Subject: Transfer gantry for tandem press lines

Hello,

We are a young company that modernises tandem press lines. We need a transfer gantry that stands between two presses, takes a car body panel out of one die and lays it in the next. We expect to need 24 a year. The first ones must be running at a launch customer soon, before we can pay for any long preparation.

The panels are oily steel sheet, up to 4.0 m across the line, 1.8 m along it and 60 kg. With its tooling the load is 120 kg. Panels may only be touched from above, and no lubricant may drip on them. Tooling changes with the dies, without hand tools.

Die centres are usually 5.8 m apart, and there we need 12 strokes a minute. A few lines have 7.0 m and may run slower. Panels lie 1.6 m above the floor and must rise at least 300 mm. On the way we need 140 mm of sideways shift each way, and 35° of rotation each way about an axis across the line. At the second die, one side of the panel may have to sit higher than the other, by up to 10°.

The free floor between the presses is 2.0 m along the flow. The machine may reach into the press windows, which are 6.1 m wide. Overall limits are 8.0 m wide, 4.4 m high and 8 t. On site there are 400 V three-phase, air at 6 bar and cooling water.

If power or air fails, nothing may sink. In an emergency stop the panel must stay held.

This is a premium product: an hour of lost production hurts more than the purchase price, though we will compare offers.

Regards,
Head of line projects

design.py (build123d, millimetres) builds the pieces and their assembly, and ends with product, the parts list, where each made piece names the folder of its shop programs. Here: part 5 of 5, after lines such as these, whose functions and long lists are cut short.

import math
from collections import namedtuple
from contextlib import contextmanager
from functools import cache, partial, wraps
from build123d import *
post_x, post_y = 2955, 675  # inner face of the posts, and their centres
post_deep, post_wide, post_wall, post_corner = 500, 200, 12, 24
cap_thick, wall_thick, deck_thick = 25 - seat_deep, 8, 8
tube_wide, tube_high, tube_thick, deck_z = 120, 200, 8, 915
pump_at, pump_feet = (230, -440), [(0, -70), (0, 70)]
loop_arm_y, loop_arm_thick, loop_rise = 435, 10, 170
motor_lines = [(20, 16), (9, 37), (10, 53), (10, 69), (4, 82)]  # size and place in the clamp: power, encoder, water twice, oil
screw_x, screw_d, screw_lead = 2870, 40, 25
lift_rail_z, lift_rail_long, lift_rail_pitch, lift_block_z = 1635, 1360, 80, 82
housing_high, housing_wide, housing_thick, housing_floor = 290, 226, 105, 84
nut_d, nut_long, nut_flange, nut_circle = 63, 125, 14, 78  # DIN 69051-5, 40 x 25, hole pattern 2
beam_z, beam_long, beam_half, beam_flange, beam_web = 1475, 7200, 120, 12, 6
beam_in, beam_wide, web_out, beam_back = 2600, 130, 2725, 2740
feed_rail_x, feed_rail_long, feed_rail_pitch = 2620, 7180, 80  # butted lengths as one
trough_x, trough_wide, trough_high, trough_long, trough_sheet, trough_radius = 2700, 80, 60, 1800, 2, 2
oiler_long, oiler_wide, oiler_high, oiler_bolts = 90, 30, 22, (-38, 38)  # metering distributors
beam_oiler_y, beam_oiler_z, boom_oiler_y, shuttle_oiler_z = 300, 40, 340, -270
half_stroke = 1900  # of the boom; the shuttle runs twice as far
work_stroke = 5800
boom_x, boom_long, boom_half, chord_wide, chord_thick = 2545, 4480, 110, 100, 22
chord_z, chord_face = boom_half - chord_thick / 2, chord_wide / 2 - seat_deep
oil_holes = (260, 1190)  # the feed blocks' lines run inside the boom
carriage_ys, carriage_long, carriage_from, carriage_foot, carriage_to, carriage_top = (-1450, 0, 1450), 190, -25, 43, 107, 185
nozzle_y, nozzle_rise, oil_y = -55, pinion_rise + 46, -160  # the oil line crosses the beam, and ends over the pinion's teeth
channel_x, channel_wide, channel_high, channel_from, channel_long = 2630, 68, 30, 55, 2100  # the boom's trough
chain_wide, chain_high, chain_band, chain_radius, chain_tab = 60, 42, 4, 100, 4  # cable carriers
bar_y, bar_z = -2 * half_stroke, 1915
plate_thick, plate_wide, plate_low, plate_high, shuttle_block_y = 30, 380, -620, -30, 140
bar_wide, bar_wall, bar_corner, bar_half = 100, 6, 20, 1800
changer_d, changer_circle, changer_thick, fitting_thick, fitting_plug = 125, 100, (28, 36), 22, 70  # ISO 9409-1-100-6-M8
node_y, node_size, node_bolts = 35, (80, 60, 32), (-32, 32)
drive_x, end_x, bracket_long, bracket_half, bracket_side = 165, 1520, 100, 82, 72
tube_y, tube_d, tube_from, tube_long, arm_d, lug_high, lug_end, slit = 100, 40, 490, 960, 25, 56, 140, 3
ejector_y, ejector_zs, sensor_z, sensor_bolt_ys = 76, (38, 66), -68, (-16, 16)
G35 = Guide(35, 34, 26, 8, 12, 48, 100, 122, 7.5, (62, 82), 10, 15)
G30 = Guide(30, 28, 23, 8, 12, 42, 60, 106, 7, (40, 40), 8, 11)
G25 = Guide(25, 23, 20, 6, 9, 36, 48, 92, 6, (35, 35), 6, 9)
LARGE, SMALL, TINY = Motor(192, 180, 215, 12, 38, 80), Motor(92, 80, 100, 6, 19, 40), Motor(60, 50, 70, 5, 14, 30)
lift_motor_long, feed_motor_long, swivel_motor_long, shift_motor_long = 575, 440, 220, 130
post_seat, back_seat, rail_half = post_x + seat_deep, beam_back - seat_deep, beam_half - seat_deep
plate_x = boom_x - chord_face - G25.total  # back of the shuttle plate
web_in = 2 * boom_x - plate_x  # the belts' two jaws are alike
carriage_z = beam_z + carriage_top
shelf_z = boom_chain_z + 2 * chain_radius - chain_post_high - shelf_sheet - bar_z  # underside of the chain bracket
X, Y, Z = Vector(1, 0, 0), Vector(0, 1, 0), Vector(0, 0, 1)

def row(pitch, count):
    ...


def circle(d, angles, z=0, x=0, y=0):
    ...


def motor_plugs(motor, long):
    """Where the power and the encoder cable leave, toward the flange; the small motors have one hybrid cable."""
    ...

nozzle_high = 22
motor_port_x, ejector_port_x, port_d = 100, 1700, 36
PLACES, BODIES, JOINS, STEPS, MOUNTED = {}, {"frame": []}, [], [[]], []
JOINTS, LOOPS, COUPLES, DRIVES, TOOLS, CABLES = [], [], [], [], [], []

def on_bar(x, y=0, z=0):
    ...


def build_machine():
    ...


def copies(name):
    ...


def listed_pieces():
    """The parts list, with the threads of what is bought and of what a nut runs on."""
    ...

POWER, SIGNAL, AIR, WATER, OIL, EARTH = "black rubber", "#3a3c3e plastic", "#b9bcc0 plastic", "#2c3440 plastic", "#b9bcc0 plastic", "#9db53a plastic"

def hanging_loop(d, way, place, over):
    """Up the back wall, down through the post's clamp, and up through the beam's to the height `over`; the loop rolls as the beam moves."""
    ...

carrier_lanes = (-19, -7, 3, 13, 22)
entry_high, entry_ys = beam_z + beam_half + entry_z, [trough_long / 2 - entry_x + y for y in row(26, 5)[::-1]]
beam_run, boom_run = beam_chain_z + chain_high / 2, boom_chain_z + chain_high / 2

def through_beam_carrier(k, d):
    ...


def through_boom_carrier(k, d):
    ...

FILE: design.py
def lay_oil_lines(s):
    """One line links the pump with four distributors, which meter oil to the pinion, the lift nuts and the blocks of lift, feed and shuttle."""
    oil = partial(s.cable, 4, OIL)
    face, level, top = beam_back + oiler_high, beam_z + beam_oiler_z, beam_z + beam_oiler_z + oiler_wide / 2
    x, pump, over = beam_back + oiler_high / 2, Vector(post_x + pump_at[0], pump_at[1], deck_z + deck_thick + 170), beam_z + loop_rise + 60
    oil("frame", pump, pump + Z * 25, (post_x + post_deep - 20, pump.Y, pump.Z + 25), *hanging_loop(4, -1, motor_lines[-1][1], over), (face + 40, -beam_oiler_y, over), (face + 40, -beam_oiler_y, level), (face, -beam_oiler_y, level))
    low, nozzle = beam_z - beam_half - 15, beam_z + nozzle_rise
    oil("beam", (x, -beam_oiler_y, top - oiler_wide), (x, -beam_oiler_y, low), (x, beam_oiler_y, low), (x, beam_oiler_y, top - oiler_wide))
    oil("beam", (face, 20 - beam_oiler_y, level), (face + 30, 20 - beam_oiler_y, level), (face + 30, oil_y, nozzle), (web_in - nozzle_high, oil_y, nozzle), (web_in - nozzle_high, nozzle_y - 6, nozzle))
    for way, slide in ((-1, "front slide"), (1, "rear slide")):
        y, nut = way * (beam_oiler_y + 20), beam_z + housing_high / 2 + nut_flange / 2
        oil("beam", (x, y, top), (x, y, top + 30), (screw_x, y, top + 30), (screw_x, way * (loop_arm_y + 50), top + 30), slide, (screw_x, way * (loop_arm_y + 90), nut), (screw_x, way * (post_y - 46.5), nut))
        for up in (-1, 1):
            z, block = beam_z + up * (lift_block_z - 52), post_seat - 30
            oil("beam", (face, y, level + 8 * up), (block, y, level + 8 * up), (block, way * loop_arm_y, z), slide, (block, way * (post_y - G35.size), z))
    # On the boom
    y0, deck = -half_stroke, beam_z + boom_half
    y, level, lane = y0 + boom_oiler_y, deck + oiler_high / 2, trough_x + carrier_lanes[4]
    start = [(x, beam_oiler_y - 20, top), (x, beam_oiler_y - 20, top + 40), (beam_back + 50, entry_ys[4], entry_high)]
    oil("beam", *start, *through_beam_carrier(4, 4), (lane, y + 90, beam_run + 2 * chain_radius), (lane, y + 90, carriage_z + 10), (boom_x, y + 90, carriage_z + 10), (boom_x, y + 90, level), (boom_x, y + oiler_long / 2, level))
    port = lambda middle, up, end: [(feed_rail_x, y0 + middle + end * reach, beam_z + up * (rail_half + 33)) for reach in (oil_holes[0], G30.block_long / 2)]
    side, clear_z = boom_x + oiler_wide / 2, beam_z + rail_half + 33
    oil("boom", (side, y - 20, level), (side + 25, y - 20, level), (side + 25, y - 20, clear_z), *port(0, 1, 1))
    for k, (middle, up) in enumerate([(carriage_ys[0], 1), (carriage_ys[0], -1), (0, -1), (carriage_ys[2], 1), (carriage_ys[2], -1)]):
        (u, v, _), along = circle(11, [72 * k])[0], y + row(12, 5)[k]
        down, out, inside = (boom_x + u, y0 + oil_holes[0] + v), (boom_x + u, y0 + math.copysign(oil_holes[1], middle)), beam_z + up * 70
        run = [(*down, inside), (*out, inside)] if middle else []
        leave = (*(out if middle else down), beam_z + up * (rail_half + 33))
        oil("boom", (down[0], along, deck + oiler_high), (down[0], along, deck + 48 + 5 * k), (*down, deck + 48 + 5 * k), *run, leave, *port(middle, up, -1 if middle > 0 else 1))
    # On the shuttle
    back, edge, z = plate_x + 3, bar_y + plate_wide / 2 + 25, bar_z + shuttle_oiler_z
    start = [(side, y + 20, level), (side + 25, y + 20, level), (side + 25, y + 20, carriage_z + 8), (channel_x + carrier_lanes[4], y + 20, carriage_z + 8)]
    end = [(channel_x + carrier_lanes[4], edge + 70, boom_run + 2 * chain_radius), (plate_x + 30, edge + 70, bar_z + shelf_z), (plate_x + 11, edge, z), (plate_x + 11, bar_y + oiler_long / 2, z)]
    oil("boom", *start, *through_boom_carrier(4, 4), *end)
    for way in (-1, 1):
        block, under = bar_y + way * (shuttle_block_y - G25.block_long / 2), z - oiler_wide / 2
        oil("shuttle", (back, bar_y + way * 10, under), (back, bar_y + way * 10, beam_z + chord_z), (back, block, beam_z + chord_z))
        oil("shuttle", (back + 5, bar_y + way * 25, under), (back + 5, bar_y + way * 25, under - 25), (back + 5, bar_y + way * 77, under - 50), (back + 5, bar_y + way * 77, beam_z - chord_z), (back + 5, block, beam_z - chord_z))


def lay_bar_cables(s):
    """From the tool changer's contacts, inside the tube; the bus node switches and reads the ejectors and the sensor."""
    inner_x, under, face = bar_half + fitting_thick - 5, -bar_wide, end_x + bracket_long
    out, _, along = motor_plugs(TINY, shift_motor_long)[0]
    plug, node_x = on_bar(drive_x - along, -tube_y, -out), drive_x + (bracket_long - node_size[0]) / 2

    def from_node(x, y, z, socket):
        """Up through the tube's port, to a lane inside it."""
        low = -bracket_half - node_size[2] / 2
        return [on_bar(node_x, socket, low), on_bar(motor_port_x + x, socket, low), on_bar(motor_port_x + x, y, -bar_wide / 2 - 12), on_bar(motor_port_x + x, y, z)]

    s.cable(8, POWER, "bar", 25, on_bar(inner_x, 0, 24), on_bar(motor_port_x - 10, 0, 24), on_bar(motor_port_x - 10, 0, under - 30), plug + Vector(50, 0, -70), plug + X * 50, plug)
    s.cable(8, SIGNAL, "bar", 25, *from_node(0, 0, 12, -node_y), on_bar(inner_x, 0, 12))
    s.cable(5, SIGNAL, "bar", *from_node(10, 0, -18, 10 - node_y), on_bar(ejector_port_x - 11, 0, -18), on_bar(ejector_port_x - 11, 0, sensor_z), on_bar(face + 20, 0, sensor_z))
    for way in (-1, 1):
        for d, finish, start, x, y, z in [(8, AIR, [on_bar(inner_x, way * 8, 0)], 0, 8, 66), (5, SIGNAL, from_node(3, way * 9, -10, way * 20 - node_y), 7, 9, 52)]:
            down, side, port = ejector_port_x + x, way * (ejector_y + 65), on_bar(face + 20, way * (ejector_y + 13), z)
            run = [on_bar(down, way * y, start[-1].Z - bar_z), on_bar(down, way * y, under), on_bar(down, side, under), on_bar(down, side, z)]
            s.cable(d, finish, "bar", 3.2 * d, *start, *run, on_bar(face + 20, side, z), port)


def lay_vacuum_hose(s, way, x, detour, stem, out):
    """From an ejector, round a loop that rolls with the side shift, and under the tooling tube to a pair of cups."""
    port, side, below, bend = on_bar(end_x + bracket_long + 20, way * (ejector_y + 13), ejector_zs[0]), way * (tube_y + 55), -65, bar_half
    loop = [port, on_bar(port.X, side, ejector_zs[0]), 50, on_bar(bend, side, ejector_zs[0]), on_bar(bend, side, below), 24]
    s.cable(6, AIR, "bar", *loop, "tooling", on_bar(tube_from + tube_long, side, below), on_bar(tube_from + tube_long - 90, way * tube_y, below), on_bar(x + 60, way * tube_y, below), *detour, stem + out * 60, stem + out * 13)


def pose(seconds, feed, lift, pitch=0, swivel=0, shift=0, slope=0):
    """Both sides together; the swivel also cancels the beams' pitch."""
    move = {}
    for hand, side in ((-1, "left"), (1, "right")):
        axes = {"feed": feed, "lift": lift + hand * slope, "pitch": pitch, "swivel": swivel - pitch, "shift": shift}
        move |= {f"{side} {axis}": value for axis, value in axes.items()}
    return {"move": move, "seconds": seconds}


first_die, second_die = half_stroke - work_stroke / 4, half_stroke + work_stroke / 4

if __name__ == "__main__":
    build_machine()
    assembly = Compound(children=[
        *copies("Foot plate"),  # Foot plate
        *copies("Mirrored post"),  # Mirrored post
        *copies("Post"),  # Post
        *copies("Cross tube"),  # Cross tube
        *copies("Niche floor"),  # Niche floor
        *copies("Back wall"),  # Back wall
        *copies("Deck"),  # Deck
        *copies("Post cap"),  # Post cap
        *copies("Gusset"),  # Gusset
        *copies("Dowel"),  # Dowel
        *copies("Power gland"),  # Power gland
        *copies("Water gland"),  # Water gland
        *copies("Encoder gland"),  # Encoder gland
        *copies("Air gland"),  # Air gland
        *copies("Motor line clamp"),  # Motor line clamp
        *copies("Cap screw M6x100"),  # Cap screw M6x100
        *copies("Shuttle line clamp"),  # Shuttle line clamp
        *copies("Anchor stud"),  # Anchor stud
        *copies("Anchor washer"),  # Anchor washer
        *copies("Anchor nut"),  # Anchor nut
        *copies("Air receiver"),  # Air receiver
        *copies("Cap screw M10x20"),  # Cap screw M10x20
        *copies("Connection box"),  # Connection box
        *copies("Cap screw M6x10"),  # Cap screw M6x10
        *copies("Service manifold"),  # Service manifold
        *copies("Toothed washer"),  # Toothed washer
        *copies("Earth lug"),  # Earth lug
        *copies("Cap screw M8x12"),  # Cap screw M8x12
        *copies("Oil pump"),  # Oil pump
        *copies("Cap screw M6x12"),  # Cap screw M6x12
        *copies("Lift rail"),  # Lift rail
        *copies("Cap screw M8x25"),  # Cap screw M8x25
        *copies("Screw foot"),  # Screw foot
        *copies("Cap screw M10x100"),  # Cap screw M10x100
        *copies("Datum block"),  # Datum block
        *copies("Cap screw M6x35"),  # Cap screw M6x35
        *copies("Outer ring 6205"),  # Outer ring 6205
        *copies("Inner ring 6205"),  # Inner ring 6205
        *copies("Stop sleeve"),  # Stop sleeve
        *copies("Cap screw M6x25"),  # Cap screw M6x25
        *copies("Stop ring"),  # Stop ring
        *copies("Lift block"),  # Lift block
        *copies("Nut housing"),  # Nut housing
        *copies("Cap screw M10x80"),  # Cap screw M10x80
        *copies("Pivot outer ring"),  # Pivot outer ring
        *copies("Pivot inner ring"),  # Pivot inner ring
        *copies("Rotary plate"),  # Rotary plate
        *copies("Top plate"),  # Top plate
        *copies("Countersunk screw M12x70"),  # Countersunk screw M12x70
        *copies("Duct grommet"),  # Duct grommet
        *copies("Lift screw"),  # Lift screw
        *copies("Lift nut"),  # Lift nut
        *copies("Cap screw M8x30"),  # Cap screw M8x30
        *copies("Bearing flange"),  # Bearing flange
        *copies("Cap screw M10x45"),  # Cap screw M10x45
        *copies("Thrust outer ring"),  # Thrust outer ring
        *copies("Thrust inner ring"),  # Thrust inner ring
        *copies("Cap screw M8x55"),  # Cap screw M8x55
        *copies("Screw locknut"),  # Screw locknut
        *copies("Flange dowel"),  # Flange dowel
        *copies("Screw brake"),  # Screw brake
        *copies("Brake rotor"),  # Brake rotor
        *copies("Cap screw M10x70"),  # Cap screw M10x70
        *copies("Lift coupling"),  # Lift coupling
        *copies("Lantern"),  # Lantern
        *copies("Lift motor"),  # Lift motor
        *copies("Lift rotor"),  # Lift rotor
        *copies("Cap screw M12x40"),  # Cap screw M12x40
        *copies("Mirrored back plate"),  # Mirrored back plate
        *copies("Beam flange"),  # Beam flange
        *copies("Mirrored beam flange"),  # Mirrored beam flange
        *copies("Middle web"),  # Middle web
        *copies("Beam web"),  # Beam web
        *copies("Beam end cap"),  # Beam end cap
        *copies("Keel"),  # Keel
        *copies("Balance rib"),  # Balance rib
        *copies("Balance bridge"),  # Balance bridge
        *copies("Loop arm"),  # Loop arm
        *copies("Eye bush"),  # Eye bush
        *copies("Feed rail"),  # Feed rail
        *copies("Cap screw M8x20"),  # Cap screw M8x20
        *copies("Feed block"),  # Feed block
        *copies("Slotted trough"),  # Slotted trough
        *copies("Button screw M6x12"),  # Button screw M6x12
        *copies("Plain trough"),  # Plain trough
        *copies("Slot grommet"),  # Slot grommet
        *copies("Slide rail"),  # Slide rail
        *copies("Slide block"),  # Slide block
        *copies("Pitch stop"),  # Pitch stop
        *copies("Stop block"),  # Stop block
        *copies("Boom absorber"),  # Boom absorber
        *copies("Absorber nut"),  # Absorber nut
        *copies("Lift buffer"),  # Lift buffer
        *copies("Oil distributor"),  # Oil distributor
        *copies("Cap screw M5x30"),  # Cap screw M5x30
        *copies("Oil nozzle"),  # Oil nozzle
        *copies("Feed gearbox"),  # Feed gearbox
        *copies("Feed output"),  # Feed output
        *copies("Feed input"),  # Feed input
        *copies("Feed motor"),  # Feed motor
        *copies("Feed rotor"),  # Feed rotor
        *copies("Feed pinion"),  # Feed pinion
        *copies("Pinion washer"),  # Pinion washer
        *copies("Countersunk screw M10x25"),  # Countersunk screw M10x25
        *copies("Belt jaw"),  # Belt jaw
        *copies("Cap screw M10x50"),  # Cap screw M10x50
        *copies("Clamp plate"),  # Clamp plate
        *copies("Pivot pad"),  # Pivot pad
        *copies("Pivot dowel"),  # Pivot dowel
        *copies("Cap screw M8x70"),  # Cap screw M8x70
        *copies("Cylinder barrel"),  # Cylinder barrel
        *copies("Cylinder rod"),  # Cylinder rod
        *copies("Trunnion support"),  # Trunnion support
        *copies("Trunnion bush"),  # Trunnion bush
        *copies("Cap screw M10x40"),  # Cap screw M10x40
        *copies("Clevis pin"),  # Clevis pin
        *copies("Bottom chord"),  # Bottom chord
        *copies("Boom web"),  # Boom web
        *copies("Top chord"),  # Top chord
        *copies("Boom stop"),  # Boom stop
        *copies("Shuttle absorber"),  # Shuttle absorber
        *copies("Rack"),  # Rack
        *copies("Countersunk screw M8x45"),  # Countersunk screw M8x45
        *copies("Boom rail"),  # Boom rail
        *copies("Boom block"),  # Boom block
        *copies("Encoder tape"),  # Encoder tape
        *copies("Roller fork"),  # Roller fork
        *copies("Cap screw M8x100"),  # Cap screw M8x100
        *copies("Roller"),  # Roller
        *copies("Outer ring 5004"),  # Outer ring 5004
        *copies("Inner ring 5004"),  # Inner ring 5004
        *copies("Shim"),  # Shim
        *copies("Roller spacer"),  # Roller spacer
        *copies("Roller axle"),  # Roller axle
        *copies("Cap screw M8x40"),  # Cap screw M8x40
        *copies("Carriage shim"),  # Carriage shim
        *copies("Carriage"),  # Carriage
        *copies("Striker"),  # Striker
        *copies("Cap screw M12x100"),  # Cap screw M12x100
        *copies("Chain arm"),  # Chain arm
        *copies("Chain post"),  # Chain post
        *copies("Countersunk screw M6x25"),  # Countersunk screw M6x25
        *copies("Carrier end"),  # Carrier end
        *copies("Countersunk screw M6x16"),  # Countersunk screw M6x16
        *copies("Boom trough"),  # Boom trough
        *copies("Mirrored shuttle plate"),  # Mirrored shuttle plate
        *copies("Encoder head"),  # Encoder head
        *copies("Cap screw M4x14"),  # Cap screw M4x14
        *copies("Cap screw M6x30"),  # Cap screw M6x30
        *copies("Belt"),  # Belt
        *copies("Cap screw M10x65"),  # Cap screw M10x65
        *copies("Drip tray"),  # Drip tray
        *copies("Tray mat"),  # Tray mat
        *copies("Angle gearbox"),  # Angle gearbox
        *copies("Angle output"),  # Angle output
        *copies("Angle input"),  # Angle input
        *copies("Swivel motor"),  # Swivel motor
        *copies("Swivel rotor"),  # Swivel rotor
        *copies("Cap screw M6x20"),  # Cap screw M6x20
        *copies("Cap screw M8x35"),  # Cap screw M8x35
        *copies("Mirrored case lid"),  # Mirrored case lid
        *copies("Swivel pinion"),  # Swivel pinion
        *copies("End washer"),  # End washer
        *copies("Mirrored gear case"),  # Mirrored gear case
        *copies("Shaft seal"),  # Shaft seal
        *copies("Outer ring 6210"),  # Outer ring 6210
        *copies("Inner ring 6210"),  # Inner ring 6210
        *copies("Fixed shaft"),  # Fixed shaft
        *copies("Shaft spacer"),  # Shaft spacer
        *copies("Swivel gear"),  # Swivel gear
        *copies("Outer ring 6207"),  # Outer ring 6207
        *copies("Inner ring 6207"),  # Inner ring 6207
        *copies("Shaft locknut"),  # Shaft locknut
        *copies("Cap screw M10x90"),  # Cap screw M10x90
        *copies("Case top"),  # Case top
        *copies("Countersunk screw M5x14"),  # Countersunk screw M5x14
        *copies("Breather"),  # Breather
        *copies("Chain bracket"),  # Chain bracket
        *copies("Cap screw M6x16"),  # Cap screw M6x16
        *copies("Beam carrier"),  # Beam carrier
        *copies("Button screw M6x16"),  # Button screw M6x16
        *copies("Boom carrier"),  # Boom carrier
        *copies("Lock arm"),  # Lock arm
        *copies("Changer valves"),  # Changer valves
        *copies("Cap screw M4x50"),  # Cap screw M4x50
        *copies("Lock cylinder"),  # Lock cylinder
        *copies("Lock pin"),  # Lock pin
        *copies("Cap screw M6x55"),  # Cap screw M6x55
        *copies("Bar flange"),  # Bar flange
        *copies("Diamond pin"),  # Diamond pin
        *copies("Changer master"),  # Changer master
        *copies("Countersunk screw M8x25"),  # Countersunk screw M8x25
        *copies("Joint yoke"),  # Joint yoke
        *copies("Joint cross"),  # Joint cross
        *copies("Cross pin"),  # Cross pin
        *copies("Mirrored joint cover"),  # Mirrored joint cover
        *copies("Button screw M5x10"),  # Button screw M5x10
        *copies("Joint cover"),  # Joint cover
        *copies("Cover floor"),  # Cover floor
        *copies("Floor mat"),  # Floor mat
        *copies("Junction box"),  # Junction box
        *copies("Gland"),  # Gland
        *copies("Signal board"),  # Signal board
        *copies("Cap screw M3x6"),  # Cap screw M3x6
        *copies("Lid seal"),  # Lid seal
        *copies("Junction lid"),  # Junction lid
        *copies("Button screw M4x10"),  # Button screw M4x10
        *copies("Back plate"),  # Back plate
        *copies("Shuttle plate"),  # Shuttle plate
        *copies("Case lid"),  # Case lid
        *copies("Gear case"),  # Gear case
        *copies("Floating shaft"),  # Floating shaft
        *copies("Guide rod"),  # Guide rod
        *copies("Float carrier"),  # Float carrier
        *copies("Guide bush"),  # Guide bush
        *copies("Bar tube"),  # Bar tube
        *copies("Drive bracket"),  # Drive bracket
        *copies("Rail strip"),  # Rail strip
        *copies("Button screw M6x20"),  # Button screw M6x20
        *copies("Shift rail"),  # Shift rail
        *copies("Cap screw M5x16"),  # Cap screw M5x16
        *copies("Bus node"),  # Bus node
        *copies("Cap screw M4x40"),  # Cap screw M4x40
        *copies("Shift screw"),  # Shift screw
        *copies("Shift nut"),  # Shift nut
        *copies("Support housing"),  # Support housing
        *copies("Support inner ring"),  # Support inner ring
        *copies("Small locknut"),  # Small locknut
        *copies("Shift coupling"),  # Shift coupling
        *copies("Shift motor"),  # Shift motor
        *copies("Shift rotor"),  # Shift rotor
        *copies("Buffer"),  # Buffer
        *copies("Shift block"),  # Shift block
        *copies("Nut saddle"),  # Nut saddle
        *copies("Tooling tube"),  # Tooling tube
        *copies("Tube clamp"),  # Tube clamp
        *copies("Cap screw M8x50"),  # Cap screw M8x50
        *copies("Long arm"),  # Long arm
        *copies("Tube plug"),  # Tube plug
        *copies("Head fork"),  # Head fork
        *copies("Head stem"),  # Head stem
        *copies("Twin holder"),  # Twin holder
        *copies("Suction cup"),  # Suction cup
        *copies("Middle arm"),  # Middle arm
        *copies("Short arm"),  # Short arm
        *copies("Arm clamp"),  # Arm clamp
        *copies("Outer saddle"),  # Outer saddle
        *copies("Tube cap"),  # Tube cap
        *copies("Cap screw M5x12"),  # Cap screw M5x12
        *copies("Cap screw M5x14"),  # Cap screw M5x14
        *copies("End bracket"),  # End bracket
        *copies("Ejector"),  # Ejector
        *copies("Cap screw M5x50"),  # Cap screw M5x50
        *copies("Part sensor"),  # Part sensor
        *copies("Cap screw M4x30"),  # Cap screw M4x30
        *copies("Bar fitting"),  # Bar fitting
        *copies("Countersunk screw M8x16"),  # Countersunk screw M8x16
        *copies("Bar grommet"),  # Bar grommet
        *copies("Changer plate"),  # Changer plate
        *copies("Body side"),  # Body side
    ])

    product = {
        "name": "Twin-arm crossbar transfer for a tandem press line",
        "yearly": 24,
        "pieces": listed_pieces(),
        "bodies": BODIES,
        "joins": JOINS,  # all screws take thread-locking fluid
        "joints": JOINTS,
        "loops": LOOPS,
        "couples": COUPLES,
        "drives": DRIVES,  # the controller brakes each axis before its end; the absorbers stop the feed from full speed, 450 beyond its working stroke
        "tools": TOOLS,
        # The cabinet is left out; its lines end at each column's connection box and service manifold. For each side:
        # 400 V three-phase from the drive modules, with safe torque off:
        #   two lift motors, 36 A rated and 80 A peak: 16 mm cables of 4 x 6 + brake pairs, 9 mm encoder cables
        #   feed motor, 44 A and 80 A: 20 mm cable of 4 x 10 + brake pair, 9 mm encoder cable
        #   swivel motor, 2.8 A and 9 A: 12 mm hybrid cable through both carriers
        #   shift motor, 1.2 A and 3.6 A: 10 mm hybrid cable through both carriers, then the changer's contacts
        # 24 V, 6 A for the five motor brakes, from the safety controller through the motor cables' brake pairs
        # 24 V, 5 A from its second channel for the two screw brakes: a second pair in the lift cables, and 5 mm leads from the motors' plugs
        # 24 V, 2 A buffered for signals: 8 mm cable with the bus pair through both carriers to the signal board (fuse 1 A), which feeds
        #   the external encoder (SSI, 5 mm cable)
        #   the changer's valves (8 mm cable): outputs for the locking pin and the changer's release, inputs for the pin's and the changer's switches
        #   and through these and the changer the bar's bus node: outputs for suction and blow-off of two ejectors, inputs for their vacuum switches and the part sensor
        # 24 V, 1 A for the oil pump; air at 6 bar for the balancer, the locking pin, the changer and the ejectors; water for the three large motors
        # The breakers stand in the cabinet. A 16 mm2 lead earths the column; each motor's own earth core bonds the link that carries it.
        # The line's stop buttons go to the safety controller: it brakes the axes, cuts the drives and sets the brakes; the vacuum holds.
        # The line's fence, whose doors stop it likewise, keeps people from the rack, the belts and the bar; it is left out.
        "cables": CABLES,
        "order": STEPS[0],
        "show": [
            pose(1, first_die, -50, pitch=3),
            pose(0.7, first_die, 300),
            pose(1.6, second_die, 300, swivel=-25, shift=120),
            pose(0.8, second_die, 0, pitch=-3, shift=120, slope=80),
            pose(0.6, second_die, 250),
            pose(1.6, 0, 0),
        ],
        "tolerances": {"together": [["Bearing flange", "Top plate"]]},  # each flange is marked, and keeps its place
        "stands": False,
        "mounted": MOUNTED,
        "spec": {"grams": 6800000, "volts": 400},
    }
